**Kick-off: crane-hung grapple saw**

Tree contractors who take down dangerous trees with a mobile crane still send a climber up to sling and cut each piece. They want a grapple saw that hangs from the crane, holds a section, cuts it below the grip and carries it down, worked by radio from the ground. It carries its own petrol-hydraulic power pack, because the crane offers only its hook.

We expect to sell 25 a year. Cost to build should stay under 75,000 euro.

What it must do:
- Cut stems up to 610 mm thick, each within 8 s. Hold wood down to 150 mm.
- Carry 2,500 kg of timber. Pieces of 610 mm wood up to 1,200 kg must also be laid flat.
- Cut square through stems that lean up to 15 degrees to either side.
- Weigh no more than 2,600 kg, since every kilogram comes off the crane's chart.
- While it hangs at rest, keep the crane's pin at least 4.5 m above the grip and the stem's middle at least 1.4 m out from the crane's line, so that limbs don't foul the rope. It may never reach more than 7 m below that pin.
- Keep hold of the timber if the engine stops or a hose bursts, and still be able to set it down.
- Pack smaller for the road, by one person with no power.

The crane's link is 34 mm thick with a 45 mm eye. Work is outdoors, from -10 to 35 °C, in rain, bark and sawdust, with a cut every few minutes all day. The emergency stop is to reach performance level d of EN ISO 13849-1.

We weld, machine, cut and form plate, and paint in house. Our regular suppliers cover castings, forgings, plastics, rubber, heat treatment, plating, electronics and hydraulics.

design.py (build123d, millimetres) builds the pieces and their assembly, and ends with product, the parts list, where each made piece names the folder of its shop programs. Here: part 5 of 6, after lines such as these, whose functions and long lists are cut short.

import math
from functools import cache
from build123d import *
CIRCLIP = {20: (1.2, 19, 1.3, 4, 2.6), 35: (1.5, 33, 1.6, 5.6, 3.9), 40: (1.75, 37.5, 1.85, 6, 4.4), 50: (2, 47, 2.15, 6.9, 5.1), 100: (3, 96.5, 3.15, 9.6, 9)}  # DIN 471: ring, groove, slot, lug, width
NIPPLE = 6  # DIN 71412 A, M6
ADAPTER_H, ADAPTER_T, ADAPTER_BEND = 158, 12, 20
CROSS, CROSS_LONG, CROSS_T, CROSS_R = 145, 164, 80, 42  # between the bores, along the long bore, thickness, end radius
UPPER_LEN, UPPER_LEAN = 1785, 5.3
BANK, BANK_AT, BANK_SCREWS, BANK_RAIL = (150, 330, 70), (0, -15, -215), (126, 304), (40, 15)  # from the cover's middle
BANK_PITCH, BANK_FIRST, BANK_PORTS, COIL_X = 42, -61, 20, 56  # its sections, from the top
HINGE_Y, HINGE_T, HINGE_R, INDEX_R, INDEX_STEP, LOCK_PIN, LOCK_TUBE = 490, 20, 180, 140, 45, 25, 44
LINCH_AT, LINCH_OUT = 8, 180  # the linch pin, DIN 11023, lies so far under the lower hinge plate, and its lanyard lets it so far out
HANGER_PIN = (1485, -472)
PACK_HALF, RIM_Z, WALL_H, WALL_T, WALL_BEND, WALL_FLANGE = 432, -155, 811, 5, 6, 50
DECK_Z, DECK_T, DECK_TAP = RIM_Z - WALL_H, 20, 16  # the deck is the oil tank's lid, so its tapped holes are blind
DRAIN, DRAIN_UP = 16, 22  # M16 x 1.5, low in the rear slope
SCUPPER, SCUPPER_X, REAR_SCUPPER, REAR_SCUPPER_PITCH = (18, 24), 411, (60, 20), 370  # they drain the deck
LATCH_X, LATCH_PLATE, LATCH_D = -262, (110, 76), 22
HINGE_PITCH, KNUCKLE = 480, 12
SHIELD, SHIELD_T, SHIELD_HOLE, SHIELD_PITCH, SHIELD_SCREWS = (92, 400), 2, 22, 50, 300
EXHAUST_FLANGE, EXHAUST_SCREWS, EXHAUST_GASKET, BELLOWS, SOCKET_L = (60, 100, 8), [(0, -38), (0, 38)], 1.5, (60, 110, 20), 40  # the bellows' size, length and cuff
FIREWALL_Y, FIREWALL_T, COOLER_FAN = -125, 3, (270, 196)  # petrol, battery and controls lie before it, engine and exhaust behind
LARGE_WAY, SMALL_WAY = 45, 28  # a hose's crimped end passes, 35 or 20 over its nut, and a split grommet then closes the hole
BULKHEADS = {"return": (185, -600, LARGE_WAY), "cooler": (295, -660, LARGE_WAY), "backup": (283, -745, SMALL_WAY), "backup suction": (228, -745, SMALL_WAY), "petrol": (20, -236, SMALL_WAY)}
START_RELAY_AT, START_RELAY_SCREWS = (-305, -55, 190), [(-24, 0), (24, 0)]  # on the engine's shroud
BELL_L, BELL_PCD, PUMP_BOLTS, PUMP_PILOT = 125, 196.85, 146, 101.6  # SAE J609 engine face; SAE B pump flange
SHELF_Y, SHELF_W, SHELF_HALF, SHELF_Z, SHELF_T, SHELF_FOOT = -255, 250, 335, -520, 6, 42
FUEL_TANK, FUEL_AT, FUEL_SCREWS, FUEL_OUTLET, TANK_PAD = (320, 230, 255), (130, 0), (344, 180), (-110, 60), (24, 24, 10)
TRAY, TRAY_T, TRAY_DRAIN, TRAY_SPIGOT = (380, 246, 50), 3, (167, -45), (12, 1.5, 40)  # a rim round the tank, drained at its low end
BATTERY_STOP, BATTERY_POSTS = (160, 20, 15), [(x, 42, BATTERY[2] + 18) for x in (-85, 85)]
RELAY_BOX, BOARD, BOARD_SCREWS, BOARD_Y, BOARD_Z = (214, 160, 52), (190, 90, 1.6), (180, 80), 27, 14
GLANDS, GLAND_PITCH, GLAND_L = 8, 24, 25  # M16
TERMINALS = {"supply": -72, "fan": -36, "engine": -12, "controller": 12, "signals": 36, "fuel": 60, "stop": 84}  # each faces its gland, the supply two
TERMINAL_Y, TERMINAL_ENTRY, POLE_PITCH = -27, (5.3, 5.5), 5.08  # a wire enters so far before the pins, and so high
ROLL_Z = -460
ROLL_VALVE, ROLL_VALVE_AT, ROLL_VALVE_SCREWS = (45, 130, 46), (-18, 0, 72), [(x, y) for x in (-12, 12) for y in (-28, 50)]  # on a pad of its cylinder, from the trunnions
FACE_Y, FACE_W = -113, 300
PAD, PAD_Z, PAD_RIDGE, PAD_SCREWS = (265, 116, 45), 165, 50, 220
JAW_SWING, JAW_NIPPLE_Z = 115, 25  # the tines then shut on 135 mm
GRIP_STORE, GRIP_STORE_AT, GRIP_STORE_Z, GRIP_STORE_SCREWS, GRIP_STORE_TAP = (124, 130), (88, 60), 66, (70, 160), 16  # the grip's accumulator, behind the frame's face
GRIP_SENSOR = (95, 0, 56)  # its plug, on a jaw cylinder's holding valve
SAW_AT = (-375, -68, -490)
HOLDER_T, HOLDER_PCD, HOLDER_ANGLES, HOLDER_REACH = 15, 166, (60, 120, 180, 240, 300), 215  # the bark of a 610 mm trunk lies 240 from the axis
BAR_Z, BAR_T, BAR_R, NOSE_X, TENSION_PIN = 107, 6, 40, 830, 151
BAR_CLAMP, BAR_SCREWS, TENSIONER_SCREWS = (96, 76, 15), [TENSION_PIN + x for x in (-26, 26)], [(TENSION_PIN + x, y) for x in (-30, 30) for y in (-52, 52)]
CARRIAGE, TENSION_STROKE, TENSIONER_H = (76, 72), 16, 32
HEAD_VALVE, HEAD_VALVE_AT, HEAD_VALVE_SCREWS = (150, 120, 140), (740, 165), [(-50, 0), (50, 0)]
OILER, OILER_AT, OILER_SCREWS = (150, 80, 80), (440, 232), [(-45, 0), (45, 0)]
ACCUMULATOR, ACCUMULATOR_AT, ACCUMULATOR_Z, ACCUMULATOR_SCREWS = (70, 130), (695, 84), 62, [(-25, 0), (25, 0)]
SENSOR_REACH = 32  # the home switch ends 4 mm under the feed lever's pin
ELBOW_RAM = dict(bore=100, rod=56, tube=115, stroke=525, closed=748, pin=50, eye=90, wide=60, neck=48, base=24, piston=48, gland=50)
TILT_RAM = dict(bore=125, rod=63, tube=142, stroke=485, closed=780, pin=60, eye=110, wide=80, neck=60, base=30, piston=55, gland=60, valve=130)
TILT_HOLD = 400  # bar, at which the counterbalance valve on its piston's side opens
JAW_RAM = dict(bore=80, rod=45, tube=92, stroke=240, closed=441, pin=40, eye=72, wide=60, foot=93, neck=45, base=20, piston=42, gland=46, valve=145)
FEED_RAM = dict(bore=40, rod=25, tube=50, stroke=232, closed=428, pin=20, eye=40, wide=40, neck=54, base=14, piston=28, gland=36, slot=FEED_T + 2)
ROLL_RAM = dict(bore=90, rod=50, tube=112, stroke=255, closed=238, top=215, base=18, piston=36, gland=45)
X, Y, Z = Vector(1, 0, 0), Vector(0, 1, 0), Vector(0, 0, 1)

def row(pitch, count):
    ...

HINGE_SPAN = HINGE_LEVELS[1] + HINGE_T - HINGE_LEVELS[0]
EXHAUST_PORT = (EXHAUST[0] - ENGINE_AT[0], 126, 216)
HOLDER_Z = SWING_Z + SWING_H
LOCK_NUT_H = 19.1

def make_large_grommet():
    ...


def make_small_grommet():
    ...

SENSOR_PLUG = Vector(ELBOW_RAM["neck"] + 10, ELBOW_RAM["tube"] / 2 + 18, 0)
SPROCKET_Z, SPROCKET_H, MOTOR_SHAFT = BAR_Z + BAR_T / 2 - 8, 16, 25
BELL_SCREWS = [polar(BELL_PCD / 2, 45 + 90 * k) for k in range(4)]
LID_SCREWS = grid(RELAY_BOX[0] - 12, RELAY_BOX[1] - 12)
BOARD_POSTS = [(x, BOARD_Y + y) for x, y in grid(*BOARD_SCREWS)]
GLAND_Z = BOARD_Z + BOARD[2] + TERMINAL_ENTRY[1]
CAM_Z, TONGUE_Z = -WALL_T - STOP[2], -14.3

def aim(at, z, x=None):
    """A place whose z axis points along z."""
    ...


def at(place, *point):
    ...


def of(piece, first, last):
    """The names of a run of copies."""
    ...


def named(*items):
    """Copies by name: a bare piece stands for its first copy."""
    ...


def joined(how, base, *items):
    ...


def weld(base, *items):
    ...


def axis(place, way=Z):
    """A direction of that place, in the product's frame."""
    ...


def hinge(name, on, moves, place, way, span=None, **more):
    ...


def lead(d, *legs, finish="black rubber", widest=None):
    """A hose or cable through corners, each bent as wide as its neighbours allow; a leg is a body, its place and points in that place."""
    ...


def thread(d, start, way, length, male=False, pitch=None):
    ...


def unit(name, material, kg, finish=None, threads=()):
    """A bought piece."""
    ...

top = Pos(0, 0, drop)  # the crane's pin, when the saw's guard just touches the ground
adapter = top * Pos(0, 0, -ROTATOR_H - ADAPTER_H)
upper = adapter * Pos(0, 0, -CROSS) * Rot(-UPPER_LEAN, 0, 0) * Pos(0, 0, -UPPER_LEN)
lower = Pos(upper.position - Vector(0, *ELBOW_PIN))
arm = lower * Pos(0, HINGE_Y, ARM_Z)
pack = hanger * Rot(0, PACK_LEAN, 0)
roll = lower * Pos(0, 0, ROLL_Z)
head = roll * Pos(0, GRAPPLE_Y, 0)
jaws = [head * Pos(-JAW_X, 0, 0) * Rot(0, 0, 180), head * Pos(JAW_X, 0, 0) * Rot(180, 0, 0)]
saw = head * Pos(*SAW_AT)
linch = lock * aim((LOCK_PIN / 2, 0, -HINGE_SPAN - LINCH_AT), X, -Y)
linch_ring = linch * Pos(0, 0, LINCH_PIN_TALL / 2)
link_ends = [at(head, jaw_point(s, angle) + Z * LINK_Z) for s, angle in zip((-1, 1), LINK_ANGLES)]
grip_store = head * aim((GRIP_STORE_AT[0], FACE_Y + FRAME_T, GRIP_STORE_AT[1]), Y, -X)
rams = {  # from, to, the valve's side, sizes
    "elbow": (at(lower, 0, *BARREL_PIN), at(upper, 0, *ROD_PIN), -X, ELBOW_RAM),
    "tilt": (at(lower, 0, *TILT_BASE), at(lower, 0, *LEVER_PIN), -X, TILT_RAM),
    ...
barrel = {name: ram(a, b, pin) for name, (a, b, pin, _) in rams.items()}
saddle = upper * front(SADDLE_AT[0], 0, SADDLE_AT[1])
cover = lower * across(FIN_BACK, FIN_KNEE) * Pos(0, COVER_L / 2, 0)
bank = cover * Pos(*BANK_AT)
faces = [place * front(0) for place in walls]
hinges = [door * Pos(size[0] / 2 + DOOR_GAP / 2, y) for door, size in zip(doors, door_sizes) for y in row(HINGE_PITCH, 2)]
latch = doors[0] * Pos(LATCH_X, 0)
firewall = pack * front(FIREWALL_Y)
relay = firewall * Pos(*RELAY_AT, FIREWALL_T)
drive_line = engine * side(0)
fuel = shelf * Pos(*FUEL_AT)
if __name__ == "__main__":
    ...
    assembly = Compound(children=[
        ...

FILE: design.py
        *[firewall * aim((x, z, 0), -Z, X) * make_large_grommet() for x, z, d in BULKHEADS.values() if d == LARGE_WAY],  # Large grommet
        *[firewall * aim((x, z, 0), -Z, X) * make_small_grommet() for x, z, d in BULKHEADS.values() if d == SMALL_WAY],  # Small grommet
    ])

    # Plate that is bent is the cold-forming grade, S355MC
    PLATE, SHEET, PIN, WEAR = "structural steel S355", "mild steel S235", "alloy steel 42CrMo4", "wear steel 450 HB"
    GREY, BLACK, PALE, BRIGHT, CHROME = "#323335 paint", "#0e0e0f paint", "#c6c6c9 paint", "zinc steel", "chrome"
    made = {
        (PLATE, GREY): [
            "Upper side", "Upper front web", "Upper back web", "Upper rib", "Rod bridge", "Upper ear", "Saddle", "Elbow hub", "Top boss", "Rod boss",
            "Boom channel", "Boom side", "Boom rear wall", "Diaphragm", "Boom cap", "Boom fin", "Head cheek", "Foot plate", "Boom nose", "Boom back plate", "Hinge plate",
            "Plate boss", "Elbow boss", "Tilt boss", "Barrel boss", "Tilt base boss", "Barrel bridge", "Tilt base bridge", "Cover bar", "Bank rail", "Valve cover",
            "Arm side", "Arm outer web", "Arm inner web", "Arm top lug", "Arm bottom lug", "Arm hub", "Lock tube", "Arm ear", "Hanger boss",
            "Roof rim", "Roof crown", "Roof rib", "Roof lug", "Roof boss", "Roof loop", "Deck", "Tank neck", "Cleanout frame", "Battery stop", "Stow hook",
            "Wrist cheek", "Wrist web", "Tilt hub", "Lever boss", "Roll housing", "Housing disc", "Spindle sleeve", "Wrist yoke", "Wrist gusset",
            "Lever bridge", "Front trunnion plate", "Trunnion plate", "Trunnion tie", "Trunnion cap", "Spindle flange", "Roll crank", "End cap",
        ],
        (SHEET, GREY): [
            "Name plate", "Roof panel", "Roof rear panel", "Oil tub", "Tub side", "Tub rear side", "Cleanout cover", "Front wall", "Side wall", "Left wall", "Rear wall",
            "Vent door", "Side door", "Intake door", "Door stop", "Side strip", "Short strip", "Firewall", "Intake duct", "Duct top", "Shelf", "Battery strap",
            "Tray rim", "Tray spigot", "Tank pad",
        ],
        (PLATE, BLACK): [
            "Adapter top", "Adapter cheek", "Adapter boss", "Cross link", "Frame top", "Frame floor", "Frame back", "Frame face", "Drum", "Drum disc",
            "Jaw hub", "Left jaw web", "Right jaw web", "Left jaw brace", "Right jaw brace", "Jaw post", "Jaw lever", "Ram lug", "Timing link",
            "Saw base", "Bar guard", "Saw rib", "Saw end plate", "Saw mount", "Saw spacer", "Saw post", "Feed lug", "Hose guard",
        ],
        (WEAR, BLACK): ["Tine"],
        (WEAR, GREY): ["Grip pad"],
        (PLATE, PALE): ["Shot guard", "Shot guard top", "Guard foot", "Motor guard", "Guard tab", "Swing hub", "Feed lever", "Bar holder", "Bar pad", "Bar clamp"],
        (PLATE, BRIGHT): ["Small flag", "Large flag", "Jaw pin head", "Tilt pin cap", "Thrust ring", "Chain catcher"],
        (PIN, BRIGHT): [
            "Top pin", "Adapter pin", "Boom top pin", "Rod pin", "Barrel pin", "Tilt base pin", "Lever pin", "Elbow pin", "Arm hinge pin", "Tilt pin",
            "Lock pin", "Hanger pin", "Roof pin", "Fork pin", "Jaw pin", "Ram pin", "Anchor pin", "Link pin", "Feed pin", "Top sleeve",
        ],
        (PIN, "steel"): ["Spindle"],
        (PLATE, "steel"): ["Spindle collar"],
        (SHEET, "steel"): ["Baffle"],
        ("rubber NBR", "black rubber"): ["Cleanout gasket", "Neck gasket"],
        ("foam", "black rubber"): ["Duct seal"],
        ("phosphor bronze", "phosphor bronze"): ["Bush 40", "Bush 50", "Swing bush", "Spindle bush"],
        ("acetal (POM)", "white plastic"): ["Top spacer"],
        ("aluminium 6061-T6", "aluminium"): ["Rest arm"],
        ("stainless steel 304", "stainless steel"): ["Heat shield", "Exhaust pipe"],
        ("FR4", "green"): ["Relay board"],
    }
    standard = {  # screws from M10 up are of class 10.9; all are fitted with threadlocker
        "ISO4017 M16x55": ["Rotator bolt"], "ISO2338 12x110": ["Lock handle"],
        "ISO4017 M8x20": ["Sprocket screw", "Cover screw"], "ISO4017 M10x20": ["Flag screw"], "ISO4017 M12x25": ["Tilt cap screw"], "ISO4017 M12x40": ["Bar screw"],
        "ISO7380 M5x8": ["Strip screw"], "ISO7380 M6x8": ["Latch screw"], "ISO7380 M6x12": ["Door screw", "Shield screw"], "ISO7380 M8x12": ["Name screw"], "ISO7380 M8x16": ["Hose guard screw"], "ISO7380 M8x20": ["Roof screw"],
        "ISO4762 M3x8": ["Board screw"], "ISO4762 M4x12": ["Lid screw"], "ISO4762 M6x12": ["Unit screw", "Post screw", "Sensor screw"],
        "ISO4762 M8x12": ["Strap screw"], "ISO4762 M8x16": ["Deck screw", "Shelf screw", "Accumulator screw"], "ISO4762 M8x20": ["Rest screw", "Muffler screw", "Box screw", "Neck screw", "Cleanout screw", "Tensioner screw", "Exhaust screw"],
        "ISO4762 M8x25": ["Saw post screw"], "ISO4762 M8x50": ["Valve screw"], "ISO4762 M10x25": ["Engine screw", "Base screw"], "ISO4762 M10x30": ["Bell screw", "Holder screw", "Motor screw"], "ISO4762 M10x55": ["Catcher screw"], "ISO4762 M10x90": ["Bank screw"],
        "ISO4762 M12x30": ["Pump screw"], "ISO4762 M12x35": ["End screw"], "ISO4762 M12x50": ["Pad screw"], "ISO4762 M12x60": ["Cap screw"],
        "ISO4762 M16x70": ["Saw screw"], "ISO4762 M16x80": ["Spindle screw"],
    }

    def cylinder(sizes, ends):
        return f"hydraulic cylinder {sizes['bore']}/{sizes['rod']} x {sizes['stroke']}, {ends}, counterbalance valve, 250 bar"

    rotator, saw_motor = "hydraulic rotator 10 t with vane motor, 2.7 kNm at 250 bar, ports in the shaft", "bent-axis piston saw motor 10 cm3, 250 bar, 9000 rpm"
    elbow_ram, tilt_ram, jaw_ram = [cylinder(sizes, f"eyes with greased hardened bushes for {sizes['pin']} mm pins") for sizes in (ELBOW_RAM, TILT_RAM, JAW_RAM)]
    elbow_ram += ", with stroke sensor"
    tilt_ram += f", holding {TILT_HOLD} bar on the piston's side, with a barrel of E410+SR rated for that"
    jaw_ram += ", with pressure sensor 0-400 bar on the piston's side"
    roll_ram, feed_ram = cylinder(ROLL_RAM, "trunnions and fork, piped pad for a relief valve"), cylinder(FEED_RAM, "forks for 20 mm pins")
    bar, door_hinge, door_latch = "harvester saw bar 800 mm, 0.404 in, 2 mm gauge, with nose wheel", "weld-on flag hinge 12 x 70, stainless", "quarter-turn latch with detent, 22 mm, square key"
    box, linch_pin = "junction box 214 x 160 x 56, IP66, with lid and eight M16 glands", "linch pin 6 x 42, shaft up to 28, DIN 11023"
    tensioner = "hydraulic chain tensioner with sliding bar carriage, 16 mm stroke, 1 kN"
    greaser = unit("straight cone grease nipple M6 x 1", "steel", 0.003, BRIGHT, [thread(NIPPLE, (0, 0, 0), -Z, 5.5, True)])
    bought = {
        "Rotator housing": unit(rotator, "cast steel", 32, GREY),
        "Rotator shaft": unit(rotator, "steel", 23, GREY),
        "Elbow barrel": unit(elbow_ram, "steel", 21, GREY), "Elbow rod": unit(elbow_ram, "steel", 17, CHROME),
        "Tilt barrel": unit(tilt_ram, "steel", 33, GREY), "Tilt rod": unit(tilt_ram, "steel", 25, CHROME),
        "Roll barrel": unit(roll_ram, "steel", 18, BLACK, [thread(8, Vector(ROLL_VALVE_AT) + (x, y), -Z, 17.5) for x, y in ROLL_VALVE_SCREWS]), "Roll rod": unit(roll_ram, "steel", 11, CHROME),
        "Jaw barrel": unit(jaw_ram, "steel", 9.5, BLACK), "Jaw rod": unit(jaw_ram, "steel", 6.5, CHROME),
        "Feed barrel": unit(feed_ram, "steel", 3, PALE), "Feed rod": unit(feed_ram, "steel", 1.8, CHROME),
        "Rotator nut": unit("prevailing torque hexagon nut ISO 7040 M16, class 10", "steel", 0.037, BRIGHT, [thread(16, (0, 0, 0), Z, LOCK_NUT_H)]),
        "Spindle dowel": unit("heavy-duty slotted spring pin ISO 8752 20 x 80", "spring steel", 0.12, "blackened steel"),
        "Bush 60": unit("hardened and ground steel bush 60 x 70 x 60 with flange and grease grooves, 58 HRC", "hardened steel", 0.55, "steel"),
        "Link bush": unit("hardened and ground steel bush 40 x 50 x 40 with grease hole and groove, 58 HRC", "hardened steel", 0.21, "steel"),
        "Linch pin": unit(linch_pin, "mild steel", 0.0139, BRIGHT), "Linch ring": unit(linch_pin, "spring steel", 0.01, BRIGHT),
        "Shim": unit("hardened shim ring DIN 988 100 x 120 x 1", "spring steel", 0.027, "steel"),
        "Roll valve": unit("flange-mounted crossover relief valve, 175 and 320 bar", "steel", 2.3, BRIGHT),
        "Accumulator": unit("diaphragm accumulator 0.32 l, 100 bar, with foot", "steel", 1.8, PALE, [thread(10, (x, y, 0), Z, 16) for x, y in ACCUMULATOR_SCREWS]),
        "Grip accumulator": unit("diaphragm accumulator 0.75 l, 330 bar, filled to 140 bar, with foot and bleed valve", "steel", 4.8, BLACK),
        "Valve bank": unit("load-sensing proportional valve manifold, 5 sections, 12 V 1.5 A cartridge coils and all ports on one face, 250 bar", "cast iron", 19, BLACK),

        "Head valve": unit("saw and grip valve block with pilot-operated check valve for the grip, inlet shut-off valve and capped coupling for a hand pump behind it, 3 coils 12 V 1.5 A, 250 bar", "aluminium", 8, PALE, [thread(10, (x, y, 0), Z, 16) for x, y in HEAD_VALVE_SCREWS]),
        "Saw motor": unit(saw_motor, "cast iron", 7, PALE),
        "Saw motor shaft": unit(saw_motor, "steel", 1.3, "steel", [thread(8, Z * (SPROCKET_Z + SPROCKET_H - 0.5), -Z, 19)]),
        "Sprocket": unit("harvester drive sprocket, 0.404 in, 12 teeth, 25 mm bore with keyway", "hardened steel", 0.5, "steel"),
        "Sprocket washer": unit("plain washer 8.4 x 34 x 3", "steel", 0.02, BRIGHT),
        "Saw bar": unit(bar, "hardened steel", 2.9, PALE), "Nose wheel": unit(bar, "hardened steel", 0.07, "steel"),
        "Saw chain": unit("harvester saw chain, 0.404 in, 2 mm gauge, 93 drive links", "steel", 0.65, "steel"),
        "Chain tensioner": unit(tensioner, "steel", 1.1, PALE),
        "Bar carriage": unit(tensioner, "steel", 1.8, "steel", [thread(12, (x, 0, HOLDER_T), -Z, 22) for x in BAR_SCREWS]),
        "Chain oiler": unit("chain oil tank 0.8 l with metering pump", "aluminium", 1.5, PALE, [thread(10, (x, y, 0), Z, 16) for x, y in OILER_SCREWS]),
        "Angle sensor": unit("two-axis inclination sensor 12 V, CAN, IP67, with screw lugs", "PA6", 0.1, "black plastic"),
        "Home sensor": unit("inductive proximity switch M18, 8 mm range, 12 V, with plug", "brass", 0.07, BRIGHT, [thread(18, (0, 0, 0), -Z, SENSOR_REACH, True, 1)]),
        "Engine": unit("air-cooled V-twin petrol engine 1 l, 28 kW at 3600 rpm, with fuel pump, 12 V starter and 50 A alternator", "aluminium", 60, "aluminium", [
            *[thread(10, (0, y, z), -X, 20) for y, z in BELL_SCREWS], *[thread(8, Vector(EXHAUST_PORT) + p, -Z, 12) for p in EXHAUST_SCREWS], *[thread(6, Vector(START_RELAY_AT) + p, -Z, 11) for p in START_RELAY_SCREWS]]),
        "Exhaust gasket": unit("graphite exhaust gasket for a two-bolt flange, 41 mm bore, 76 mm centres", "steel", 0.015, "steel"),
        "Exhaust bellows": unit("exhaust bellows 45 x 110 with liner, two-bolt flange and weld cuff", "stainless steel", 0.55, "stainless steel"),
        "Exhaust clamp": unit("hinge-bolt clamp 47-51 x 20, stainless", "stainless steel", 0.06, "stainless steel"),
        "Start relay": unit("sealed starter relay 12 V 70 A, coil 0.15 A, with 30 A fuse and suppressor diode on its output", "PA6", 0.1, "black plastic"),
        "Engine mount": unit("rubber buffer mount 50 x 30 M10, stud 10 mm and tapped hole", "rubber", 0.15, "black rubber", [thread(10, (0, 0, 0), -Z, 10, True), thread(10, Z * 30, -Z, 12)]),
        "Rest buffer": unit("rubber bump stop 75 x 50 M10, stud 10 mm", "rubber", 0.35, "black rubber", [thread(10, (0, 0, 0), -Z, 10, True)]),
        "Coupling": unit("jaw coupling with elastic spider, 160 Nm, keyed bores 28.6 and 22.2", "cast iron", 2.2, "steel"),
        "Bell housing": unit("bell housing with foot, SAE J609 engine face to SAE B pump flange", "aluminium", 4.8, "aluminium", [thread(12, (x, 0, BELL_L), -Z, 20) for x in row(PUMP_BOLTS, 2)]),
        "Main pump": unit("variable piston pump 28 cm3, load sensing with power limit, SAE B, 250 bar", "cast iron", 18, BLACK),
        "Oil cooler": unit("oil cooler 8 kW with fan 12 V 100 W", "aluminium", 9, "aluminium"),
        "Backup pump": unit("electric backup pump 12 V 1.6 kW, 2 cm3, with relief valve and sealed contactor, ignition-protected", "steel", 11, BLACK),
        "Dump manifold": unit("manifold with a check valve in each of two pump inlets, relief valve 250 bar, dump valve 12 V 1.5 A and pressure sensor", "steel", 8.5, BRIGHT),
        "Suction strainer": unit("tank-top suction strainer, 100 l/min, with oil level and temperature sensor", "aluminium", 1.5, "aluminium"),
        "Return filter": unit("tank-top return filter, 10 micron, 100 l/min", "aluminium", 2.5, "aluminium"),
        "Oil filler": unit("filler breather with dipstick", "steel", 0.6, BRIGHT),
        "Battery": unit("AGM battery 12 V 55 Ah", "PP", 17, "black plastic", [thread(6, post, -Z, 11) for post in BATTERY_POSTS]),
        "Battery lug": unit("right-angled cable lug, 35 mm2, M6", "copper", 0.03, "copper"),
        "Post fuse": unit("insulated battery terminal fuse block with two ignition-protected cube fuses, 250 A and 30 A", "copper", 0.12, "red plastic"),
        "Fuel tank": unit("sealed petrol tank 16 l with spigots for filler and vent, and a dip tube under an M16 boss", "HDPE", 3, "#d9b99b plastic", [thread(16, (*FUEL_OUTLET, FUEL_TANK[2] + 10), -Z, 13, pitch=1.5)]),
        "Fuel neck": unit("weld-in petrol filler neck 38 mm with cap and outside roll-over vent", "steel", 0.5, GREY),
        "Fuel valve": unit("petrol shut-off solenoid valve 12 V 8 W, normally closed, sealed coil, M16 stud", "brass", 0.3, BRIGHT, [thread(16, (0, 0, 0), -Z, 12, True, 1.5)]),
        "Aerial": unit("low-profile bulkhead aerial for the radio remote, IP67, 22 mm stud", "PC", 0.09, "black plastic", [thread(22, (0, 0, 0), -Z, 16, True, 1.5)]),
        "Controller": unit("mobile hydraulics controller 12 V, CAN, 24 outputs of 2 A, 12 inputs", "aluminium", 1, "black plastic"),
        "Radio receiver": unit("radio remote receiver 12 V, CAN, with two stop contacts and aerial socket", "ABS", 0.4, "black plastic"),
        "Relay box": unit(box, "PC", 0.55, "grey plastic", [*[thread(4, (x, y, RELAY_BOX[2]), -Z, 11) for x, y in LID_SCREWS], *[thread(3, (x, y, BOARD_Z), -Z, 7.5) for x, y in BOARD_POSTS]]),
        "Relay box lid": unit(box, "PC", 0.16, "grey plastic"),
        "Stop button": unit("emergency stop button 22 mm, 40 mm head, twist release, 2 NC", "PA6", 0.06, "red plastic", [thread(22, (0, 0, 0), -Z, 20, True, 1.5)]),
        "Master switch": unit("battery master switch 12 V 250 A, two poles, IP67, 22 mm neck", "PA6", 0.25, "red plastic", [thread(22, Z * -WALL_T, Z, WALL_T + 16, True, 1.5)]),
        "Panel nut": unit("panel nut M22 x 1.5", "steel", 0.012, BRIGHT, [thread(22, (0, 0, 0), Z, 6, False, 1.5)]),
        "Muffler": unit("muffler 150 x 380 with spark arrester and slit socket for 45 mm pipe", "stainless steel", 6, "stainless steel", [thread(6, (x, 0, SHIELD[0] - SHIELD_T / 2), -Z, 11) for x in row(SHIELD_SCREWS, 2)]),
        "Wall leaf": unit(door_hinge, "stainless steel", 0.07, "stainless steel"), "Door leaf": unit(door_hinge, "stainless steel", 0.03, "stainless steel"),
        "Latch body": unit(door_latch, "zinc", 0.3, "#707274 paint", [thread(LATCH_D, (0, 0, 0), -Z, 14, True, 1.5)]),
        "Latch spindle": unit(door_latch, "zinc", 0.02, BRIGHT, [thread(6, Z * (TONGUE_Z - 2.8), Z, 11)]), "Latch tongue": unit("cranked latch tongue 88 mm, 8 mm square hole", "steel", 0.05, BRIGHT),
        "Drain plug": unit("screw plug DIN908 M16x1.5, steel, hexagon socket 8", "steel", 0.022, BRIGHT, [thread(DRAIN, (0, 0, 0), -Z, 12, True, 1.5)]),
        "Drain ring": unit("flat sealing ring DIN 7603 16 x 20 x 1.5, copper, for M16", "copper", 0.0015, "copper"),
        "Grease plug": unit("blanking plug for a 25 mm hole, oil-resistant", "rubber", 0.009, "black rubber"),
        **{f"{name} trim": unit("rubber edge trim, cut to length as a grommet", "rubber", kg, "black rubber") for name, kg in (("Roof", 0.01), ("Arm", 0.03), ("Boom", 0.03), ("Frame", 0.02), ("Shelf", 0.007), ("Firewall", 0.008))},
        **{f"{name} grommet": {**unit(f"split rubber grommet, oil-resistant, for a {hole} mm hole in 3 mm sheet", "rubber", kg, "black rubber"), "flexible": True} for name, hole, kg in (("Large", LARGE_WAY, 0.011), ("Small", SMALL_WAY, 0.005))},
        "Weld nut": unit("hexagon weld nut DIN 929 M8", "steel", 0.006, GREY, [thread(8, Z * -0.9, Z, 7.4)]),
        "Liner": unit("wrapped composite bush 40 x 44 x 25", "steel", 0.05, "steel"), "Crank liner": unit("wrapped composite bush 40 x 44 x 40", "steel", 0.079, "steel"),
        "Link nipple": greaser, "Hub nipple": greaser,
        **{f"Circlip {d}": {**unit(f"shaft circlip DIN 471 {d} x {thick}, groove {groove} x {slot}", "spring steel", kg, "blackened steel"), "flexible": d < 100}
           for (d, (thick, groove, slot, _, _)), kg in zip(CIRCLIP.items(), (0.0013, 0.004, 0.006, 0.01, 0.054))},
    }

    ram_joints = {  # the bodies that carry its barrel and its rod, and its pins' axis
        "elbow": ("lower boom", "upper boom", X), "tilt": ("lower boom", "wrist", X), "roll": ("wrist", "grapple", Y),
        "left jaw": ("grapple", "left jaw", Z), "right jaw": ("grapple", "right jaw", Z), "feed": ("grapple", "bar", Z),
    }
    in_pack, in_arm, in_boom, in_upper = ("pack", pack), ("side arm", arm), ("lower boom", lower), ("upper boom", upper)
    in_wrist, in_head, in_saw, on_bank = ("wrist", lower), ("grapple", head), ("grapple", saw), ("lower boom", bank)

    def to_boom(d, x, y, lane, *start):
        """From the pack through its roof, in a bow for the pack's swing, along the side arm, and in a free loop under the arm's hinge to the valve bank.

        The loop hangs clear of hub and plates and crosses the hinge's axis, so folding draws no hose through an opening. The large hoses, whose y is the greater, lie over the small lines."""
        out = y - 164
        return lead(
            d, (*in_pack, *start, (x, y, 110 - y / 2), (x, 1.4 * y + 85, 205)),
            (*in_arm, (x, 1280 + y, y - 405), (x, 1330 + out / 2, 130 + out), (lane, 850 - out / 2, 130 + out)),
            ("side arm", bank, (lane, -105 - out, 770)), (*on_bank, *[(lane, -105 - out, z) for z in (-BANK_AT[2], BANK[2])]), widest=200)

    def from_board(d, terminal, drop, *points, pole=0, **finish):
        """A cable from a terminal of the relay board, or a wire from one of its poles, down through its gland."""
        x, gland, mouth = TERMINALS[terminal] + pole * POLE_PITCH / 2, TERMINALS[terminal] + pole * GLAND_PITCH / 2, BOARD_Y + TERMINAL_Y - TERMINAL_ENTRY[0]
        inside = [(x, mouth), (x, mouth - 15), (gland, mouth - 50)] if pole else [(x, mouth)]
        end = -RELAY_BOX[1] / 2 - GLAND_L
        return lead(d, ("pack", relay, *[(*p, GLAND_Z) for p in (*inside, (gland, end), (gland, end - drop))]), (*in_pack, *points), **finish)

    def from_plug(x, y, top):
        """Up from the controller's plug."""
        return (x, y, SHELF_Z + 67), (x, y, top)

    def bulkhead(name, before, behind):
        """Square through the firewall, toward the engine."""
        x, z, _ = BULKHEADS[name]
        return (x, before, z), (x, FIREWALL_Y - FIREWALL_T / 2, z), (x, behind, z)

    def from_bank(x, section, out, lane, way):
        """Out of a port of that section, and along the bank in a lane of its own: up the boom if way is -1, and down if 1."""
        y, z = BANK_FIRST + section * BANK_PITCH, BANK[2] + out
        return (*on_bank, (x, y, BANK[2]), (x, y, z), *[(lane, y + way * 1.2 * abs(lane - x), z)] * (lane != x), (lane, 15 + way * 230, z))

    def past_tilt(start, back, x, y):
        """From the valve bank down the boom's left side, and straight across the end of the tilt pin: tilting only shortens this span."""
        lane, drop = start[-1][0], 0.45 * y - 0.9 * (x + 160)
        return (
            start, (*in_boom, (lane, back, 1010), (lane, back, 940 - drop), (x, back - 15, 780 - drop), (x, y, 520 - 0.45 * y), (x, y, 350)),
            (*in_wrist, (x, y, y - 200), (x, 330 + 0.4 * y, y - 200)))

    def to_head(d, way, loop, x, z, drum, *end):
        """On round the wrist's tail, and through the spindle and the drum to the saw."""
        return lead(d, *way, (*in_wrist, (*loop, ROLL_Z + z), (x, loop[1], ROLL_Z + z)), (*in_head, (x, drum, z)), (*in_saw, (x - SAW_AT[0], drum - SAW_AT[1], end[0][2]), *end))

    unpinned = {"linch ring": 120, "linch pin": LINCH_OUT}
    hanging = {"side swing": 0, "pack sway": 0, "arm fold": 0, "roll": 0, "jaws": 0, "feed": 0}
    at_tree = {**hanging, "slew": 35, "elbow": 20, "fore swing": -10, "tilt": -10, "pack pitch": -10}
    laid_down = {**hanging, "slew": -40, "elbow": 45, "fore swing": -26, "tilt": 60, "pack pitch": -19}
    up, out = axis(pack), [axis(face) for face in faces]
    flags = dict(zip(
        named("Adapter pin", "Boom top pin", of("Ram pin", 1, 2), of("Anchor pin", 1, 2), "Elbow pin", "Arm hinge pin", "Tilt pin", "Rod pin", "Barrel pin", "Tilt base pin", "Lever pin", of("Link pin", 1, 2)),
        of("Small flag", 1, 6) + of("Large flag", 1, 7) + of("Small flag", 7, 8)))
    side_walls, side_doors, tub = ("Side wall", "Left wall"), ("Side door", "Intake door"), named(of("Tub side", 1, 3), "Tub rear side")
    firewall_trims, grommets = of("Firewall trim", 1, 3), of("Large grommet", 1, 2) + of("Small grommet", 1, 3)
    boom_front, cover_out, line = axis(saddle), axis(cover), axis(drive_line)

    product = {
        "name": "RagnarTech PowerGrab 2400 crane-hung grapple saw",
        "yearly": 25,
        "pieces": {
            **{name: {"folder": name.lower().replace(" ", "_"), "material": material, "finish": finish} for (material, finish), names in made.items() for name in names},
            **{name: {"bought": size} for size, names in standard.items() for name in names},
            **bought,
        },
        "bodies": {
            "hook": named("Rotator housing", "Top pin", "Circlip 35", of("Top spacer", 1, 2), "Top sleeve"),
            "adapter": named("Rotator shaft", of("Rotator bolt", 1, 6), of("Rotator nut", 1, 6), "Adapter top", of("Adapter cheek", 1, 2), of("Adapter boss", 1, 2), "Adapter pin", "Small flag-1", "Flag screw-1"),
            "cross link": named("Cross link-1", of("Bush 40", 1, 4), of("Link nipple", 1, 2)),
            "upper boom": named(
                *[of(name, 1, 2) for name in ("Upper side", "Upper ear", "Top boss", "Rod boss", "Rest screw", "Bush 50")],
                "Upper front web", "Upper back web", "Upper rib", "Rod bridge", "Saddle", "Rest arm", "Elbow hub", "Hub nipple-1",
                "Boom top pin", "Small flag-2", "Flag screw-2", "Rod pin", "Large flag-4", "Flag screw-10"),
            "lower boom": named(
                *[of(name, 1, 2) for name in ("Boom fin", "Head cheek", "Foot plate", "Hinge plate", "Plate boss", "Elbow boss", "Tilt boss", "Barrel boss", "Tilt base boss", "Cover bar", "Bank rail")],
                "Boom channel", of("Boom side", 1, 2), "Boom rear wall", of("Diaphragm", 1, 3), "Boom cap", "Boom nose", "Boom back plate", "Boom trim", "Barrel bridge", "Tilt base bridge",
                "Valve cover", "Valve bank", of("Cover screw", 1, 4), of("Bank screw", 1, 4), "Angle sensor-1", of("Sensor screw", 1, 2),
                "Barrel pin", "Tilt base pin", "Elbow pin", "Arm hinge pin", "Tilt pin", "Tilt pin cap", "Tilt cap screw",
                of("Large flag", 1, 3), of("Large flag", 5, 6), of("Flag screw", 7, 9), of("Flag screw", 11, 12)),
            "lock pin": named("Lock pin", "Lock handle"), "linch pin": named("Linch pin"), "linch ring": named("Linch ring"),
            "side arm": named(
                *[of(name, 1, 2) for name in ("Arm side", "Arm ear", "Hanger boss", "Name plate")], of("Name screw", 1, 12), of("Bush 50", 3, 4),
                "Arm outer web", "Arm inner web", "Arm top lug", "Arm bottom lug", "Arm hub", "Hub nipple-2", "Lock tube", of("Arm trim", 1, 2), "Rest buffer", "Hanger pin", "Circlip 40-1"),
            "hanger link": named("Cross link-2", of("Bush 40", 5, 8), of("Link nipple", 3, 4)),
            "pack": named(  # the engine's shaft, the coupling and the pump's shaft turn inside the bell housing, with no joint of their own
                "Roof pin", "Circlip 40-2", "Roof rim", "Roof crown", of("Roof panel", 1, 3), "Roof rear panel", of("Roof rib", 1, 4), "Roof loop", of("Roof screw", 1, 20), of("Weld nut", 1, 24),
                *[of(name, 1, 2) for name in ("Roof lug", "Roof boss", "Baffle", "Battery stop", "Side strip", "Short strip", "Box screw", "Muffler screw", "Shield screw", "Pump screw", "Strap screw", "Tray rim", "Exhaust screw")],
                *[of(name, 1, 4) for name in ("Door screw", "Bell screw", "Shelf screw", "Board screw", "Lid screw", "Tank neck", "Neck gasket", "Tank pad")],
                of("Engine mount", 1, 6), of("Engine screw", 1, 6), "Exhaust gasket", "Exhaust bellows", "Exhaust pipe", "Exhaust clamp", "Start relay", "Tray spigot", grommets,
                of("Tub side", 1, 3), "Tub rear side", "Cleanout frame", "Cleanout gasket", "Cleanout cover", of("Cleanout screw", 1, 16), of("Neck screw", 1, 16),
                "Side wall", "Left wall", "Side door", "Intake door", "Intake duct", "Duct top", "Duct seal", "Firewall", firewall_trims, "Shelf trim", "Fuel neck", "Fuel valve", "Aerial",
                "Roof trim", "Drain plug", "Drain ring", "Post fuse", "Battery lug", of("Post screw", 1, 2),
                "Oil tub", "Deck", "Front wall", "Rear wall", of("Door stop", 1, 3), of("Wall leaf", 1, 6), of("Door leaf", 3, 6), of("Panel nut", 2, 4), of("Strip screw", 1, 10),
                "Stow hook", "Stop button", "Master switch", "Muffler", "Heat shield", "Engine", "Coupling", "Bell housing", "Main pump", "Oil cooler", "Backup pump",
                "Dump manifold", "Suction strainer", "Return filter", "Oil filler", of("Deck screw", 1, 6), "Battery", "Battery strap", "Shelf", "Fuel tank", "Controller",
                "Radio receiver", "Relay box", "Relay board", "Relay box lid", of("Unit screw", 1, 10)),
            "door": named("Vent door", of("Door leaf", 1, 2), "Latch body", "Panel nut-1"),
            "latch": named("Latch spindle", "Latch tongue", "Latch screw"),
            "wrist": named(
                *[of(name, 1, 2) for name in ("Wrist cheek", "Bush 60", "Lever boss", "Housing disc", "Spindle bush", "Wrist gusset", "Trunnion cap", "Liner")], "Front trunnion plate", "Trunnion plate",
                "Wrist web", "Tilt hub", "Lever bridge", "Roll housing", "Spindle sleeve", "Wrist yoke", "Trunnion tie", of("Cap screw", 1, 4), "Hub nipple-3", "Hub nipple-6", "Lever pin", "Large flag-7", "Flag screw-13", "Grease plug"),
            "grapple": named(
                "Spindle", "Spindle flange", "Spindle collar", of("Spindle screw", 1, 12), of("Spindle dowel", 1, 4), "Thrust ring", "Roll crank", "Crank liner",
                "End cap", of("End screw", 1, 4), "Fork pin", "Circlip 40-3",
                "Frame top", "Frame floor", "Frame back", "Frame face", "Frame trim", of("Plate boss", 3, 6), "Drum", "Drum disc", of("Pad screw", 1, 4), "Grip accumulator", of("Accumulator screw", 1, 4),
                *[of(name, 1, 2) for name in ("Grip pad", "Jaw pin", "Jaw pin head", "Circlip 50", "Anchor pin", "Saw rib", "Guard tab", "Motor screw")], of("Ram lug", 1, 4), of("Small flag", 5, 6), of("Flag screw", 5, 6),
                "Saw base", "Bar guard", "Saw end plate", "Saw mount", of("Saw spacer", 1, 4), of("Saw screw", 1, 4), "Shot guard", "Shot guard top", of("Guard foot", 1, 3), "Motor guard",
                "Saw post", "Shim", "Circlip 100", "Feed lug", "Feed pin-1", "Circlip 20-1", "Saw motor", "Head valve", "Chain oiler", "Accumulator", of("Base screw", 1, 9), "Home sensor", "Angle sensor-2", of("Sensor screw", 3, 4),
                of("Saw post screw", 1, 4), "Hose guard", of("Hose guard screw", 1, 4)),
            "left jaw": named(
                "Jaw hub-1", of("Tine", 1, 2), "Left jaw web", "Left jaw brace", "Jaw post", of("Jaw lever", 1, 4), of("Bush 50", 5, 6), "Hub nipple-4",
                "Ram pin-1", "Small flag-3", "Flag screw-3", "Link pin-1", "Small flag-7", "Flag screw-14"),
            "right jaw": named(
                "Jaw hub-2", of("Tine", 3, 4), "Right jaw web", "Right jaw brace", of("Jaw lever", 5, 8), of("Bush 50", 7, 8), "Hub nipple-5",
                "Ram pin-2", "Small flag-4", "Flag screw-4", "Link pin-2", "Small flag-8", "Flag screw-15"),
            "timing link": named("Timing link", of("Link bush", 1, 2), of("Link nipple", 5, 6)),
            "bar": named(
                "Swing hub", of("Swing bush", 1, 2), "Hub nipple-7", "Feed lever", "Feed pin-2", "Circlip 20-2", "Bar holder", of("Holder screw", 1, 4), "Chain catcher", "Catcher screw",
                "Chain tensioner", of("Tensioner screw", 1, 4), "Saw chain"),
            "carriage": named("Bar carriage", "Bar pad", "Saw bar", "Bar clamp", of("Bar screw", 1, 2)),
            "sprocket": named("Saw motor shaft", "Sprocket", "Sprocket washer", "Sprocket screw"),
            "nose wheel": named("Nose wheel"),
            **{f"{name} {part}": named(f"{name.title()} {part}") for name in ("elbow", "tilt", "feed") for part in ("barrel", "rod")},
            "roll barrel": named("Roll barrel", "Roll valve", of("Valve screw", 1, 4)), "roll rod": named("Roll rod"),
            **{f"{name} jaw {part}": named(f"Jaw {part}-{k}") for k, name in enumerate(("left", "right"), 1) for part in ("barrel", "rod")},
        },
        "joins": [
            *[join for pin, flag in flags.items() for join in weld(pin, flag)],
            *[join for k in (1, 2) for join in (
                *weld(f"Adapter cheek-{k}", "Adapter top", f"Adapter boss-{k}"),
                *weld(f"Upper side-{k}", "Upper front web", "Upper back web", "Upper rib", "Rod bridge", "Saddle", "Elbow hub", f"Upper ear-{k}", f"Top boss-{k}", f"Rod boss-{k}"),
                *weld(f"Boom side-{k}", "Boom rear wall", "Boom cap", of("Diaphragm", 1, 3)),
                *weld(f"Boom fin-{k}", "Boom channel", f"Boom side-{k}", "Boom back plate", of("Hinge plate", 1, 2), of("Bank rail", 1, 2), *[f"{name}-{k}" for name in ("Cover bar", "Head cheek", "Foot plate", "Elbow boss", "Tilt boss", "Barrel boss", "Tilt base boss")]),
                *weld(f"Head cheek-{k}", "Boom nose", f"Elbow boss-{k}", f"Barrel boss-{k}"),
                *weld(f"Foot plate-{k}", f"Tilt boss-{k}"),
                *weld("Rod bridge", f"Rod boss-{k}"),
                *weld("Barrel bridge", f"Boom fin-{k}", f"Barrel boss-{k}"),
                *weld("Tilt base bridge", f"Boom fin-{k}", f"Tilt base boss-{k}"),
                *weld("Lever bridge", f"Wrist cheek-{k}", f"Lever boss-{k}"),
                *weld(f"Hinge plate-{k}", "Boom back plate", f"Plate boss-{k}"),
                *weld(f"Arm side-{k}", "Arm outer web", "Arm inner web", "Arm top lug", "Arm bottom lug", f"Arm ear-{k}", f"Hanger boss-{k}"),
                *weld(f"Roof lug-{k}", "Roof crown", f"Roof boss-{k}"),
                *weld(side_walls[k - 1], "Deck", "Front wall", "Rear wall", "Firewall", f"Door stop-{k + 1}", of("Weld nut", 10 * k - 4, 10 * k), of("Wall leaf", 2 * k + 1, 2 * k + 2)),
                *weld(side_doors[k - 1], of("Door leaf", 2 * k + 1, 2 * k + 2)),
                *weld(f"Wrist cheek-{k}", "Roll housing", "Wrist web", "Wrist yoke", "Tilt hub", f"Wrist gusset-{k}", f"Lever boss-{k}"),
                *weld(f"Housing disc-{k}", "Roll housing", "Spindle sleeve"),
                *weld(f"Jaw hub-{k}", of("Tine", 2 * k - 1, 2 * k), of("Jaw lever", 4 * k - 3, 4 * k)),
                *weld(f"Jaw pin-{k}", f"Jaw pin head-{k}"),
                *weld(f"Saw rib-{k}", "Saw base", "Saw mount"),
                *joined("press", f"Cross link-{k}", of("Bush 40", 4 * k - 3, 4 * k)),
                *joined("press", f"Jaw hub-{k}", of("Bush 50", 2 * k + 3, 2 * k + 4)),
                *joined("clamp", f"Trunnion cap-{k}", f"Liner-{k}"),
                *joined("snap", f"Feed pin-{k}", f"Circlip 20-{k}"),
            )],
            *weld("Boom channel", of("Boom side", 1, 2), "Boom cap", of("Diaphragm", 1, 3)), *weld("Boom cap", "Barrel bridge"),
            *[join for lug in ("Arm top lug", "Arm bottom lug") for join in weld(lug, "Arm hub", "Lock tube")],
            *[join for base in ("Roof rim", "Roof crown") for join in weld(base, of("Roof panel", 1, 3), "Roof rear panel", of("Roof rib", 1, 4))],
            *weld("Roof panel-3", "Roof loop"),
            *weld("Oil tub", tub, of("Baffle", 1, 2)), *[join for end in (tub[0], tub[3]) for join in weld(end, tub[1:3])], *weld("Tub rear side", "Cleanout frame"),
            *weld("Deck", tub, of("Tank neck", 1, 4), of("Battery stop", 1, 2), "Firewall", "Intake duct"), *weld("Intake duct", "Duct top"), *joined("glue", "Intake duct", "Duct seal"),
            *weld("Firewall", of("Weld nut", 23, 24)), *weld("Left wall", "Fuel neck"), *joined("glue", "Firewall", firewall_trims), *joined("snap", "Firewall", grommets),
            *weld("Shelf", of("Tray rim", 1, 2), "Tray spigot", of("Tank pad", 1, 4)), *weld("Tray rim-1", "Tray rim-2"),
            *weld("Exhaust bellows", "Exhaust pipe"), *joined("clamp", "Muffler", "Exhaust clamp"),
            *weld("Front wall", "Deck", "Door stop-1", "Stow hook", of("Weld nut", 1, 5), of("Wall leaf", 1, 2)),
            *weld("Rear wall", "Deck", of("Weld nut", 11, 15), of("Weld nut", 21, 22)),
            *weld("Vent door", of("Door leaf", 1, 2)),
            *weld("Roll housing", "Wrist yoke", of("Wrist gusset", 1, 2), "Front trunnion plate", "Lever bridge"),
            *weld("Wrist cheek-2", "Front trunnion plate", "Trunnion plate", "Trunnion tie"), *weld("Trunnion tie", "Front trunnion plate", "Trunnion plate"),
            *weld("Spindle flange", "Spindle"), *weld("Frame back", of("Ram lug", 1, 4)), *weld("Motor guard", of("Guard tab", 1, 2)),
            *weld("Frame floor", "Frame back", "Frame face", of("Plate boss", 3, 4)),
            *weld("Frame top", "Frame back", "Frame face", of("Plate boss", 5, 6)),
            *weld("Drum", "Frame back", "Drum disc"),
            *weld("Left jaw web", "Jaw hub-1", of("Tine", 1, 2)), *weld("Right jaw web", "Jaw hub-2", of("Tine", 3, 4)), *weld("Tine-2", "Jaw post"),
            *weld("Left jaw brace", of("Tine", 1, 2)), *weld("Right jaw brace", of("Tine", 3, 4)),
            *weld("Saw base", "Bar guard", "Saw end plate", "Motor guard"), *weld("Saw mount", of("Saw spacer", 1, 4)), *weld("Saw rib-2", "Feed lug"),
            *weld("Shot guard", "Shot guard top", of("Guard foot", 1, 3)), *weld("Swing hub", "Feed lever"),
            *joined("press", "Elbow hub", of("Bush 50", 1, 2)), *joined("press", "Arm hub", of("Bush 50", 3, 4)), *joined("press", "Tilt hub", of("Bush 60", 1, 2)),
            *joined("press", "Spindle sleeve", of("Spindle bush", 1, 2)), *joined("press", "Swing hub", of("Swing bush", 1, 2)),
            *[join for plate in ("Drum disc", "Spindle flange") for join in joined("press", plate, of("Spindle dowel", 1, 4))], *joined("press", "Lock pin", "Lock handle"), *joined("snap", "Saw post", "Circlip 100"),
            *[join for plate, name in (("Roof rear panel", "Roof"), ("Arm outer web", "Arm"), ("Valve cover", "Boom"), ("Frame floor", "Frame"), ("Shelf", "Shelf")) for join in joined("glue", plate, f"{name} trim")],
            *joined("glue", "Arm inner web", "Arm trim-2"),
            *joined("press", "Roll crank", "Crank liner"), *joined("press", "Roll housing", "Grease plug"), *joined("press", "Timing link", of("Link bush", 1, 2)),
        ],
        "joints": [
            hinge("slew", "hook", "adapter", top.position, Z),
            hinge("side swing", "adapter", "cross link", adapter.position, Y, [-60, 60], holds_by="load"),
            hinge("fore swing", "cross link", "upper boom", at(adapter, 0, 0, -CROSS), X, [-60, 60], holds_by="load"),
            hinge("elbow", "upper boom", "lower boom", upper.position, X, [-20, 70]),
            hinge("tilt", "lower boom", "wrist", lower.position, X, [-28, 92]),
            hinge("roll", "wrist", "grapple", roll.position, Y, [-20, 35]),
            hinge("jaws", "grapple", "left jaw", jaws[0].position, Z, [0, JAW_SWING]),
            hinge("right jaw", "grapple", "right jaw", jaws[1].position, -Z),
            hinge("timing link", "left jaw", "timing link", link_ends[0], Z),
            hinge("feed", "grapple", "bar", saw.position, -Z, [0, 90]),
            hinge("chain", "grapple", "sprocket", saw.position, -Z),  # the sprocket pulls the cutting run toward itself
            {"name": "tension", "type": "slide", "on": "bar", "moves": "carriage", "at": tuple(at(saw, TENSION_PIN, 0, HOLDER_Z)), "axis": tuple(X), "range": [-TENSION_STROKE / 2, 0], "holds_by": "load"},
            hinge("nose wheel", "carriage", "nose wheel", at(saw, NOSE_X, 0, BAR_Z), -Z),
            # A linch pin on a lanyard keeps the lock pin in. The arm is pinned every 45 degrees, and is folded only while the pack is set down or slung.
            hinge("linch ring", "linch pin", "linch ring", linch_ring.position, axis(linch, X), [0, 170], holds_by=named("Linch ring", "Linch pin")),
            {"name": "linch pin", "type": "slide", "on": "lock pin", "moves": "linch pin", "at": tuple(linch.position), "axis": tuple(X), "range": [0, LINCH_OUT], "after": {"linch ring": 120}, "comes_out": True},
            {"name": "lock pin", "type": "slide", "on": "lower boom", "moves": "lock pin", "at": tuple(at(arm, 0, INDEX_R, 0)), "axis": tuple(Z), "range": [0, HINGE_SPAN + 30], "after": unpinned, "comes_out": True, "holds_by": "hand"},
            hinge("arm fold", "lower boom", "side arm", arm.position, Z, [-90, 90], after={**unpinned, "lock pin": HINGE_SPAN + 30}, holds_by=named("Lock pin", "Lock tube")),
            hinge("pack pitch", "side arm", "hanger link", at(arm, 0, *HANGER_PIN), X, [-50, 50], holds_by="load"),
            hinge("pack sway", "hanger link", "pack", pack.position, Y, [-50, 50], holds_by="load"),
            # The side doors swing on the same hinges once their two screws are out; they count as part of the pack
            hinge("door", "pack", "door", at(hinges[0], 0, 0, KNUCKLE / 2), up, [0, 187], after={"latch": 90}, holds_by="hand"),
            hinge("latch", "door", "latch", latch.position, out[0], holds_by="hand"),
            *[hinge(f"{name} barrel", on, f"{name} barrel", rams[name][0], way) for name, (on, _, way) in ram_joints.items()],
            *[{"name": f"{name} stroke", "type": "slide", "on": f"{name} barrel", "moves": f"{name} rod", "at": tuple(rams[name][0]), "axis": tuple(axis(barrel[name], X))} for name in rams],
        ],
        "loops": [
            *[{"between": [f"{name} rod", to], "at": tuple(rams[name][1]), "axis": tuple(way)} for name, (_, to, way) in ram_joints.items()],
            {"between": ["timing link", "right jaw"], "at": tuple(link_ends[1]), "axis": tuple(Z)},
        ],
        "couples": [{"follows": "nose wheel", "drive": "chain", "between": named("Nose wheel", "Sprocket"), "belt": "Saw chain-1"}],
        # The large cylinders are rated on their levers as drawn, at 250 bar; their peak is what their counterbalance valves hold, at 320 bar. Each brake is a valve
        # The tilt's lever shortens to 110 mm as the head tips back, so the valve on its piston's side is set higher: it holds the whole load chart to the end of the stroke.
        # The elbow's lever shortens from 410 to 170 mm as it bends. At 50 degrees it gives 50 kNm against the full payload's 47; beyond that the controller, which reads
        #   its stroke sensor, locks the saw out, and lets the boom bend on only while the pump's pressure shows that the load is light.
        # The two jaw cylinders work together through the timing link: 35 kNm on a 610 mm trunk, over 31 down to 370 mm, and 18 shut on 135 mm.
        "drives": [
            {"joint": "slew", "by": named("Rotator housing", "Rotator shaft"), "rated": 2150, "peak": 2700, "speed": 30, "brake": True},
            {"joint": "elbow", "by": named("Elbow barrel", "Elbow rod"), "rated": 78000, "peak": 100000, "speed": 8, "brake": True},
            {"joint": "tilt", "by": named("Tilt barrel", "Tilt rod"), "rated": 61000, "peak": 78000, "speed": 12, "brake": True},
            {"joint": "roll", "by": named("Roll barrel", "Roll rod"), "rated": 28000, "peak": 35000, "speed": 20, "brake": True},  # its piston's side is limited to 175 bar, so that it pushes as hard as it pulls
            {"joint": "jaws", "by": named("Jaw barrel", "Jaw rod"), "rated": 32000, "peak": 41000, "speed": 25, "brake": True},
            {"joint": "feed", "by": named("Feed barrel", "Feed rod"), "rated": 520, "peak": 860, "speed": 15, "brake": True},  # its pull and its push, reduced to 60 bar
            {"joint": "chain", "by": named("Saw motor", "Saw motor shaft"), "rated": 30, "peak": 38, "speed": 39900},
        ],
        "tools": [{"on": "Frame face-1", "at": tuple(at(head, 0, FACE_Y - PAD[2] - 305, 0)), "payload_kg": 2500}],  # the middle of a 610 mm trunk
        # Hydraulics: the main pump, whose power limit gives 58 l/min at 250 bar and 72 l/min at 200 bar, or the backup pump feeds the dump manifold and from there the valve bank.
        #   Each comes in through a check valve, so that neither can drive the other backward.
        #   Four sections of the bank drive the rotator and the elbow, tilt and roll cylinders. The fifth feeds the head valve, which drives the two jaw cylinders,
        #   the saw motor, the feed cylinder, the chain oiler, and the chain tensioner, whose accumulator keeps it pushing. Oil returns by cooler and filter; the manifold's
        #   relief returns through the deck. The cases of the main pump and the saw motor drain by lines of their own to the filter's free ports, under 1 bar.
        #   Every valve that holds a load is flanged to its cylinder. The jaws' closing line is locked by a pilot-operated check valve, and behind it the grip's accumulator
        #   holds 0.33 l: with the engine stopped, 9 mm of yielding bark costs 12 of the 250 bar, and 30 mm costs 36.
        # Air: the engine's fan draws 0.45 m3/s through the left door and its duct. The cooler's fan draws 0.35 m3/s through the slotted door, past the battery
        #   and controls, and blows it through the firewall. Both leave by the rear wall, 30 K warmer.
        # Petrol is filled and vented outside, drawn from the top of the tank, and shut off there when the engine stops. The tank's joints lie above the petrol and over its tray,
        #   which drains overboard.
        # 12 V rail: 55 Ah battery and 50 A alternator. Two fuses on the plus post feed the master switch's two poles:
        #   250 A to the starter (200 A) and the backup pump (150 A); 30 A to the relay board (22 A). All return through the engine's block.
        #   The start relay on the engine takes the solenoid's 20 A from the starter's post, through its own 30 A fuse.
        # Relay board: 7.5 A to controller and receiver; 15 A to the cooler's fan, by its relay;
        #   15 A behind both stop relays to the ignition, the petrol valve, the controller's outputs and, by a pilot relay, the start relay's coil.
        # Controller outputs, 18 of its 24, at most 1.5 A each and seven at a time: the bank's ten coils and the head valve's three by the boom cable, the dump valve,
        #   the backup pump's contactor, the throttle, and the coils of the fan relay and the pilot relay.
        # Controller inputs, 9 of its 12: pressure sensor, oil level and temperature, each stop relay's back contact, and by the boom cable the home switch,
        #   the elbow's stroke and the two grip sensors. The receiver is on CAN, and so are the two angle sensors, by the boom cable.
        # The stop has two channels, each with a contact of the receiver, a contact of the stop button and a relay. Either relay dumps the oil, centres the spools
        #   and stops the engine and its starter. The controller starts nothing until it has seen both relays drop.
        # The pressure hoses are of the compact kind, for half the usual bend radius. They have crimped ends, 45 mm long and elbowed where they turn at a port, sleeves at the joints
        #   and clamps between them; each is drawn bare, from port to port
        "cables": [
            lead(40, (*in_pack, (150, -20, -902), (150, -20, -776), (250, 71, -776))),  # suction, clipped on spigots
            lead(25, (*in_pack, (185, 152, -731), (185, 152, -570), (245, -45, -570), (245, -45, -854))),  # pump to manifold, in a bow that takes the engine's shake
            lead(12, (*in_pack, (283, -200, -856), *bulkhead("backup", -200, -45), (283, -45, -854))),  # backup pump to manifold
            lead(12, (*in_pack, (228, -200, -856), *bulkhead("backup suction", -200, -108), (185, -38, -745), (185, -38, -902))),
            to_boom(25, 8, 205, 22, (290, 5, -854), (290, 5, -430), (8, 80, -290), (8, 205, -215)),  # pressure
            to_boom(25, -24, 205, -22, (-8, -206, -600), *bulkhead("return", -206, -45), (150, -45, -400), (-24, 60, -290), (-24, 205, -215)),  # return, to the cooler
            to_boom(12, 12, 164, 32, (290, 130, -686), (290, 130, -260), (60, 150, -180), (12, 164, -160)),  # load sense
            to_boom(12, -8, 164, 0, (290, 329, -895), (290, 380, -895), (290, 380, -330), (230, 110, -200), (-8, 110, -180), (-8, 164, -150)),  # saw motor's drain
            to_boom(14, -30, 164, -32, *from_plug(-190, -325, -230), (215, -325, -230), (215, -60, -215), (-30, 60, -170), (-30, 164, -155)),  # boom cable
            lead(25, (*in_pack, (-8, -206, -660), *bulkhead("cooler", -206, -50), (390, 20, -660), (390, 175, -660), (390, 175, -890), (328, 237, -890))),  # cooler to filter
            lead(12, (*in_pack, (228, 145, -731), (228, 145, -620), (232, 386, -620), (232, 386, -895), (265, 323, -895))),  # pump's case drain
            lead(12, ("pack", fuel, *[(*TRAY_DRAIN, z) for z in (-TRAY_SPIGOT[2], -240)]), (*in_pack, (297, -SCUPPER_X, -870), *[(x, -SCUPPER_X, DECK_Z + 6) for x in (350, PACK_HALF - 2)])),  # the tray's drain, out by a scupper
            lead(10, (*in_pack, *bulkhead("petrol", -175, -80), (-100, -80, -500), (-150, -30, -530), (-150, 75, -530))),  # petrol, in one piece from its valve to the engine
            lead(44, (*in_pack, (-386, -255, -222), (-158, -255, -305), (-55, -255, -305))),  # petrol filler
            lead(8, (*in_pack, (-402, -231, -190), (-350, -231, -190), (10, -255, -195), (10, -255, -245))),  # petrol vent
            lead(5, (*in_pack, (-270, 125, -611), (-270, 125, -585), (-280, 97, -585))),  # from the engine's plug to the start relay's coil
            *[lead(4.5, (*in_pack, (x, 53, -585), (x, -66, -585), (x, -66, z + 40), (x + 65, -88, z), (x + 65, y, z)), finish="red plastic") for x, y, z in ((-292, -57, -838), (-278, -50, -818))],  # its contact, from the starter's post to the solenoid
            lead(12, (*in_pack, (110, -274, -725), (110, -274, -682), (32, -195, -695), (32, -150, -715), (32, -85, -715), (-385, -85, -715), (-385, -105, -500), (-385, 250, -500), (-325, 320, -512), (-325, 382, -512)), finish="red plastic"),  # 250 A fuse to master switch
            lead(12, (*in_pack, (-295, 382, -512), (-295, 330, -512), (-360, 230, -500), (-360, -105, -500), (-360, -105, -838), (-180, -105, -838), (-180, -57, -838)), finish="red plastic"),  # on to the starter
            lead(12, (*in_pack, (-100, -20, -838), (-30, -20, -838), (32, -75, -745), (32, -165, -745), (22, -190, -821), (70, -190, -821)), finish="red plastic"),  # on to the backup pump
            lead(12, (*in_pack, (223, -274, -733), (223, -274, -686), (85, -190, -720), (85, -45, -720), (-10, -45, -875), (-10, 5, -875))),  # battery to the engine's block
            lead(12, (*in_pack, (170, -190, -839), (170, -190, -765), (62, -175, -745), (62, -80, -745), (30, -95, -900), (-60, -60, -900), (-60, 5, -900))),  # backup pump to the engine's block
            lead(4.5, (*in_pack, (143, -274, -725), (143, -274, -700), (56, -170, -712), (56, -65, -712), (-240, -70, -735), (-405, -75, -735), (-405, -75, -490), (-405, 260, -490), (-325, 330, -490), (-325, 382, -490)), finish="red plastic"),  # 30 A fuse to master switch
            from_board(4.5, "supply", 25, (-318, -165, -432), (-318, -60, -432), (-295, 330, -490), (-295, 382, -490), pole=-1, finish="red plastic"),  # from the master switch

            from_board(4.5, "supply", 40, (-312, -160, -445), (-312, -60, -445), (-305, 170, -540), (-305, 170, -611), pole=1),  # to the engine's block
            from_board(7, "fan", 70, (-212, -162, -505), (-212, -162, -560), (-190, -150, -590), (-190, -150, -629)),
            from_board(9, "engine", 45, (-235, -198, -452), (-330, -165, -465), (-330, -60, -465), (-288, 125, -530), (-288, 125, -611)),  # ignition and start relay
            from_board(9, "controller", 38, (-168, -250, -410), *from_plug(-168, -325, -410)[::-1]),
            from_board(7, "signals", 32, (-150, -250, -415), *from_plug(-150, -333, -415)[::-1]),
            from_board(6, "fuel", 48, (-45, -195, -453), (-45, -195, -200), (4, -195, -200)),
            from_board(7, "stop", 25, (-65, -200, -420), (-100, -250, -385), (-255, -235, -385), (-255, -235, -472)),  # both channels, to the receiver's stop contacts
            lead(7, (*in_pack, (-300, -235, -472), (-300, -235, -432), (-345, -190, -432), (-345, 200, -432), (-310, 320, -385), (-310, 385, -385))),  # on to the stop button
            lead(7, (*in_pack, *from_plug(-235, -333, -425), (-365, -260, -445), (-365, -60, -445), (-265, 20, -450), (-265, 160, -540), (-265, 160, -611))),  # throttle
            lead(7, (*in_pack, *from_plug(-235, -317, -425), (-278, -240, -430), (-278, -240, -472))),  # receiver
            lead(5, (*in_pack, (-308, -191, -460), (-308, -191, -300), (-370, -170, -205), (-416, -170, -205))),  # aerial
            lead(7, (*in_pack, *from_plug(-210, -333, -210), (265, -345, -210), (265, -80, -210), (350, -85, -400), (350, -85, -700), (345, -40, -740), (345, -40, -794))),  # dump valve
            lead(6, (*in_pack, *from_plug(-220, -319, -198), (250, -325, -198), (250, -60, -198), (370, -70, -380), (375, -70, -700), (345, 8, -750), (345, 8, -809))),  # pressure sensor
            lead(6, (*in_pack, *from_plug(-140, -311, -248), (238, -285, -248), (238, -190, -230), (238, -100, -230), (130, -100, -420), (120, -90, -820), (120, -35, -865), (120, -35, -902))),  # oil level and temperature
            lead(6, (*in_pack, *from_plug(-205, -315, -425), (-190, -200, -440), (-188, -165, -480), (-188, -165, -550), (20, -160, -555), (110, -160, -640), (100, -150, -700), (100, -150, -770), (100, -190, -775), (100, -190, -799))),  # backup pump's contactor
            *[lead(  # rotator
                14, from_bank(s / 12 * BANK_PORTS, 0, 60, 4.8 * s, -1), (*in_boom, (s, 150, 1880), (s, 170, 2010)), (*in_upper, (s, -85, 10), (s, 15, 105), (s, 123, 700), (s, 123, 920), (-60, 30 + s, 1540), (-62, 75 + s, UPPER_LEN)),
                ("adapter", adapter, (-62, s, -20), (-62, s, 40), (-12, s, 100), (-12, s, ADAPTER_H - 8))) for s in (-12, 12)],
            *[lead(16, from_bank(s, 1, 80, 4.1 * s, -1), (*in_boom, (4.1 * s, 350 + s, 1720), (-66, 300 + s, 1950), (-66, 290 + s, 2150), (-66, 240 + s, 2300)), ("elbow barrel", barrel["elbow"], (123 + s, 66, -110), (123 + s, 66, -29))) for s in (-20, 20)],
            lead(6, from_bank(66, -1, 25, 66, -1), (*in_boom, (88, 115, 1750), (88, 115, 2150), (55, 130, 2200), (55, 96, 2200))),  # the lower boom's angle sensor
            lead(6, from_bank(-66, -1, 25, -66, -1), (*in_boom, (-88, 115, 1750), (-88, 115, 2150)), ("elbow barrel", barrel["elbow"], SENSOR_PLUG - (0, 8, 80), SENSOR_PLUG - (0, 8, 8))),
            *[lead(16, from_bank(1.25 * s, 2, 65, 5.25 * s, 1), (*in_boom, (s, 252, 1000)), ("tilt barrel", barrel["tilt"], (80, -s, 81), (140, -s, 81))) for s in (-16, 16)],
            *[lead(  # roll
                14, *past_tilt(from_bank(2.5 * s, 3, 65, 7.75 * s, 1), 362 + 1.2 * s, -184, s - 16), (*in_wrist, (-184, 475 + 1.5 * s, -395), (189, 475 + 1.5 * s, -395)), ("roll barrel", barrel["roll"], (-140 - 2.5 * s, -140 - s, 66), (-140 - 2.5 * s, -28, 66))) for s in (-8, 8)],
            to_head(25, past_tilt(from_bank(-BANK_PORTS, 4, 80, -BANK_PORTS, 1), 290, -160, -16), (-175, 600), -16, 12, 238, (745, 345, 50), (745, 210, 50)),  # pressure
            to_head(25, past_tilt(from_bank(BANK_PORTS, 4, 100, BANK_PORTS, 1), 322, -160, 16), (-190, 640), 16, 12, 238, (695, 325, 95), (695, 210, 95)),  # return
            to_head(12, past_tilt(from_bank(-42, 4.9, 110, -42, 1), 390, -184, 8), (-215, 660), -10, -18, 282, (34, 36, -58)),  # saw motor's drain; it only passes the bank
            to_head(10, past_tilt(from_bank(42, 4.9, 110, 42, 1), 408, -184, 24), (-235, 680), 10, -18, 282, (790, 375, 125), (790, 210, 125)),  # head cable
            *[lead(14, (*in_saw, (665, 145 + s, 108), (560, 145 + s, 108), (440 + s, 223, 115)), (*in_head, (65 + s, 155, -90)), ("right jaw barrel", barrel["right jaw"], (208 + 1.2 * s, -67, 52), (208 + 1.2 * s, -23, 52))) for s in (-15, 15)],
            *[lead(14, ("right jaw barrel", barrel["right jaw"], (172 + s, 0, 66)), ("grapple", barrel["right jaw"], (172 + s, 0, 185)), ("grapple", barrel["left jaw"], (210 - s, 0, 185)), ("left jaw barrel", barrel["left jaw"], (210 - s, 0, 66))) for s in (-18, 18)],  # a free bow on to the left cylinder
            lead(14, ("left jaw barrel", barrel["left jaw"], (222, -23, 52), (222, -125, 52)), ("grapple", grip_store, *[(0, y, GRIP_STORE_Z) for y in (170, GRIP_STORE[1] / 2 + 15)])),  # from the closing line to the grip's accumulator
            lead(5, ("left jaw barrel", barrel["left jaw"], GRIP_SENSOR, (60, 0, 70)), (*in_head, (175, 25, 60), (175, 10, -85), (100, 155, -85)), (*in_saw, (475, 223, 135), (560, 150, 122), (665, 150, 122))),  # grip sensors
            lead(5, ("right jaw barrel", barrel["right jaw"], GRIP_SENSOR, (60, 0, 70)), (*in_head, (-130, 30, -85), (30, 155, -85)), (*in_saw, (405, 223, 150), (440, 160, 140), (560, 138, 122), (665, 138, 122))),
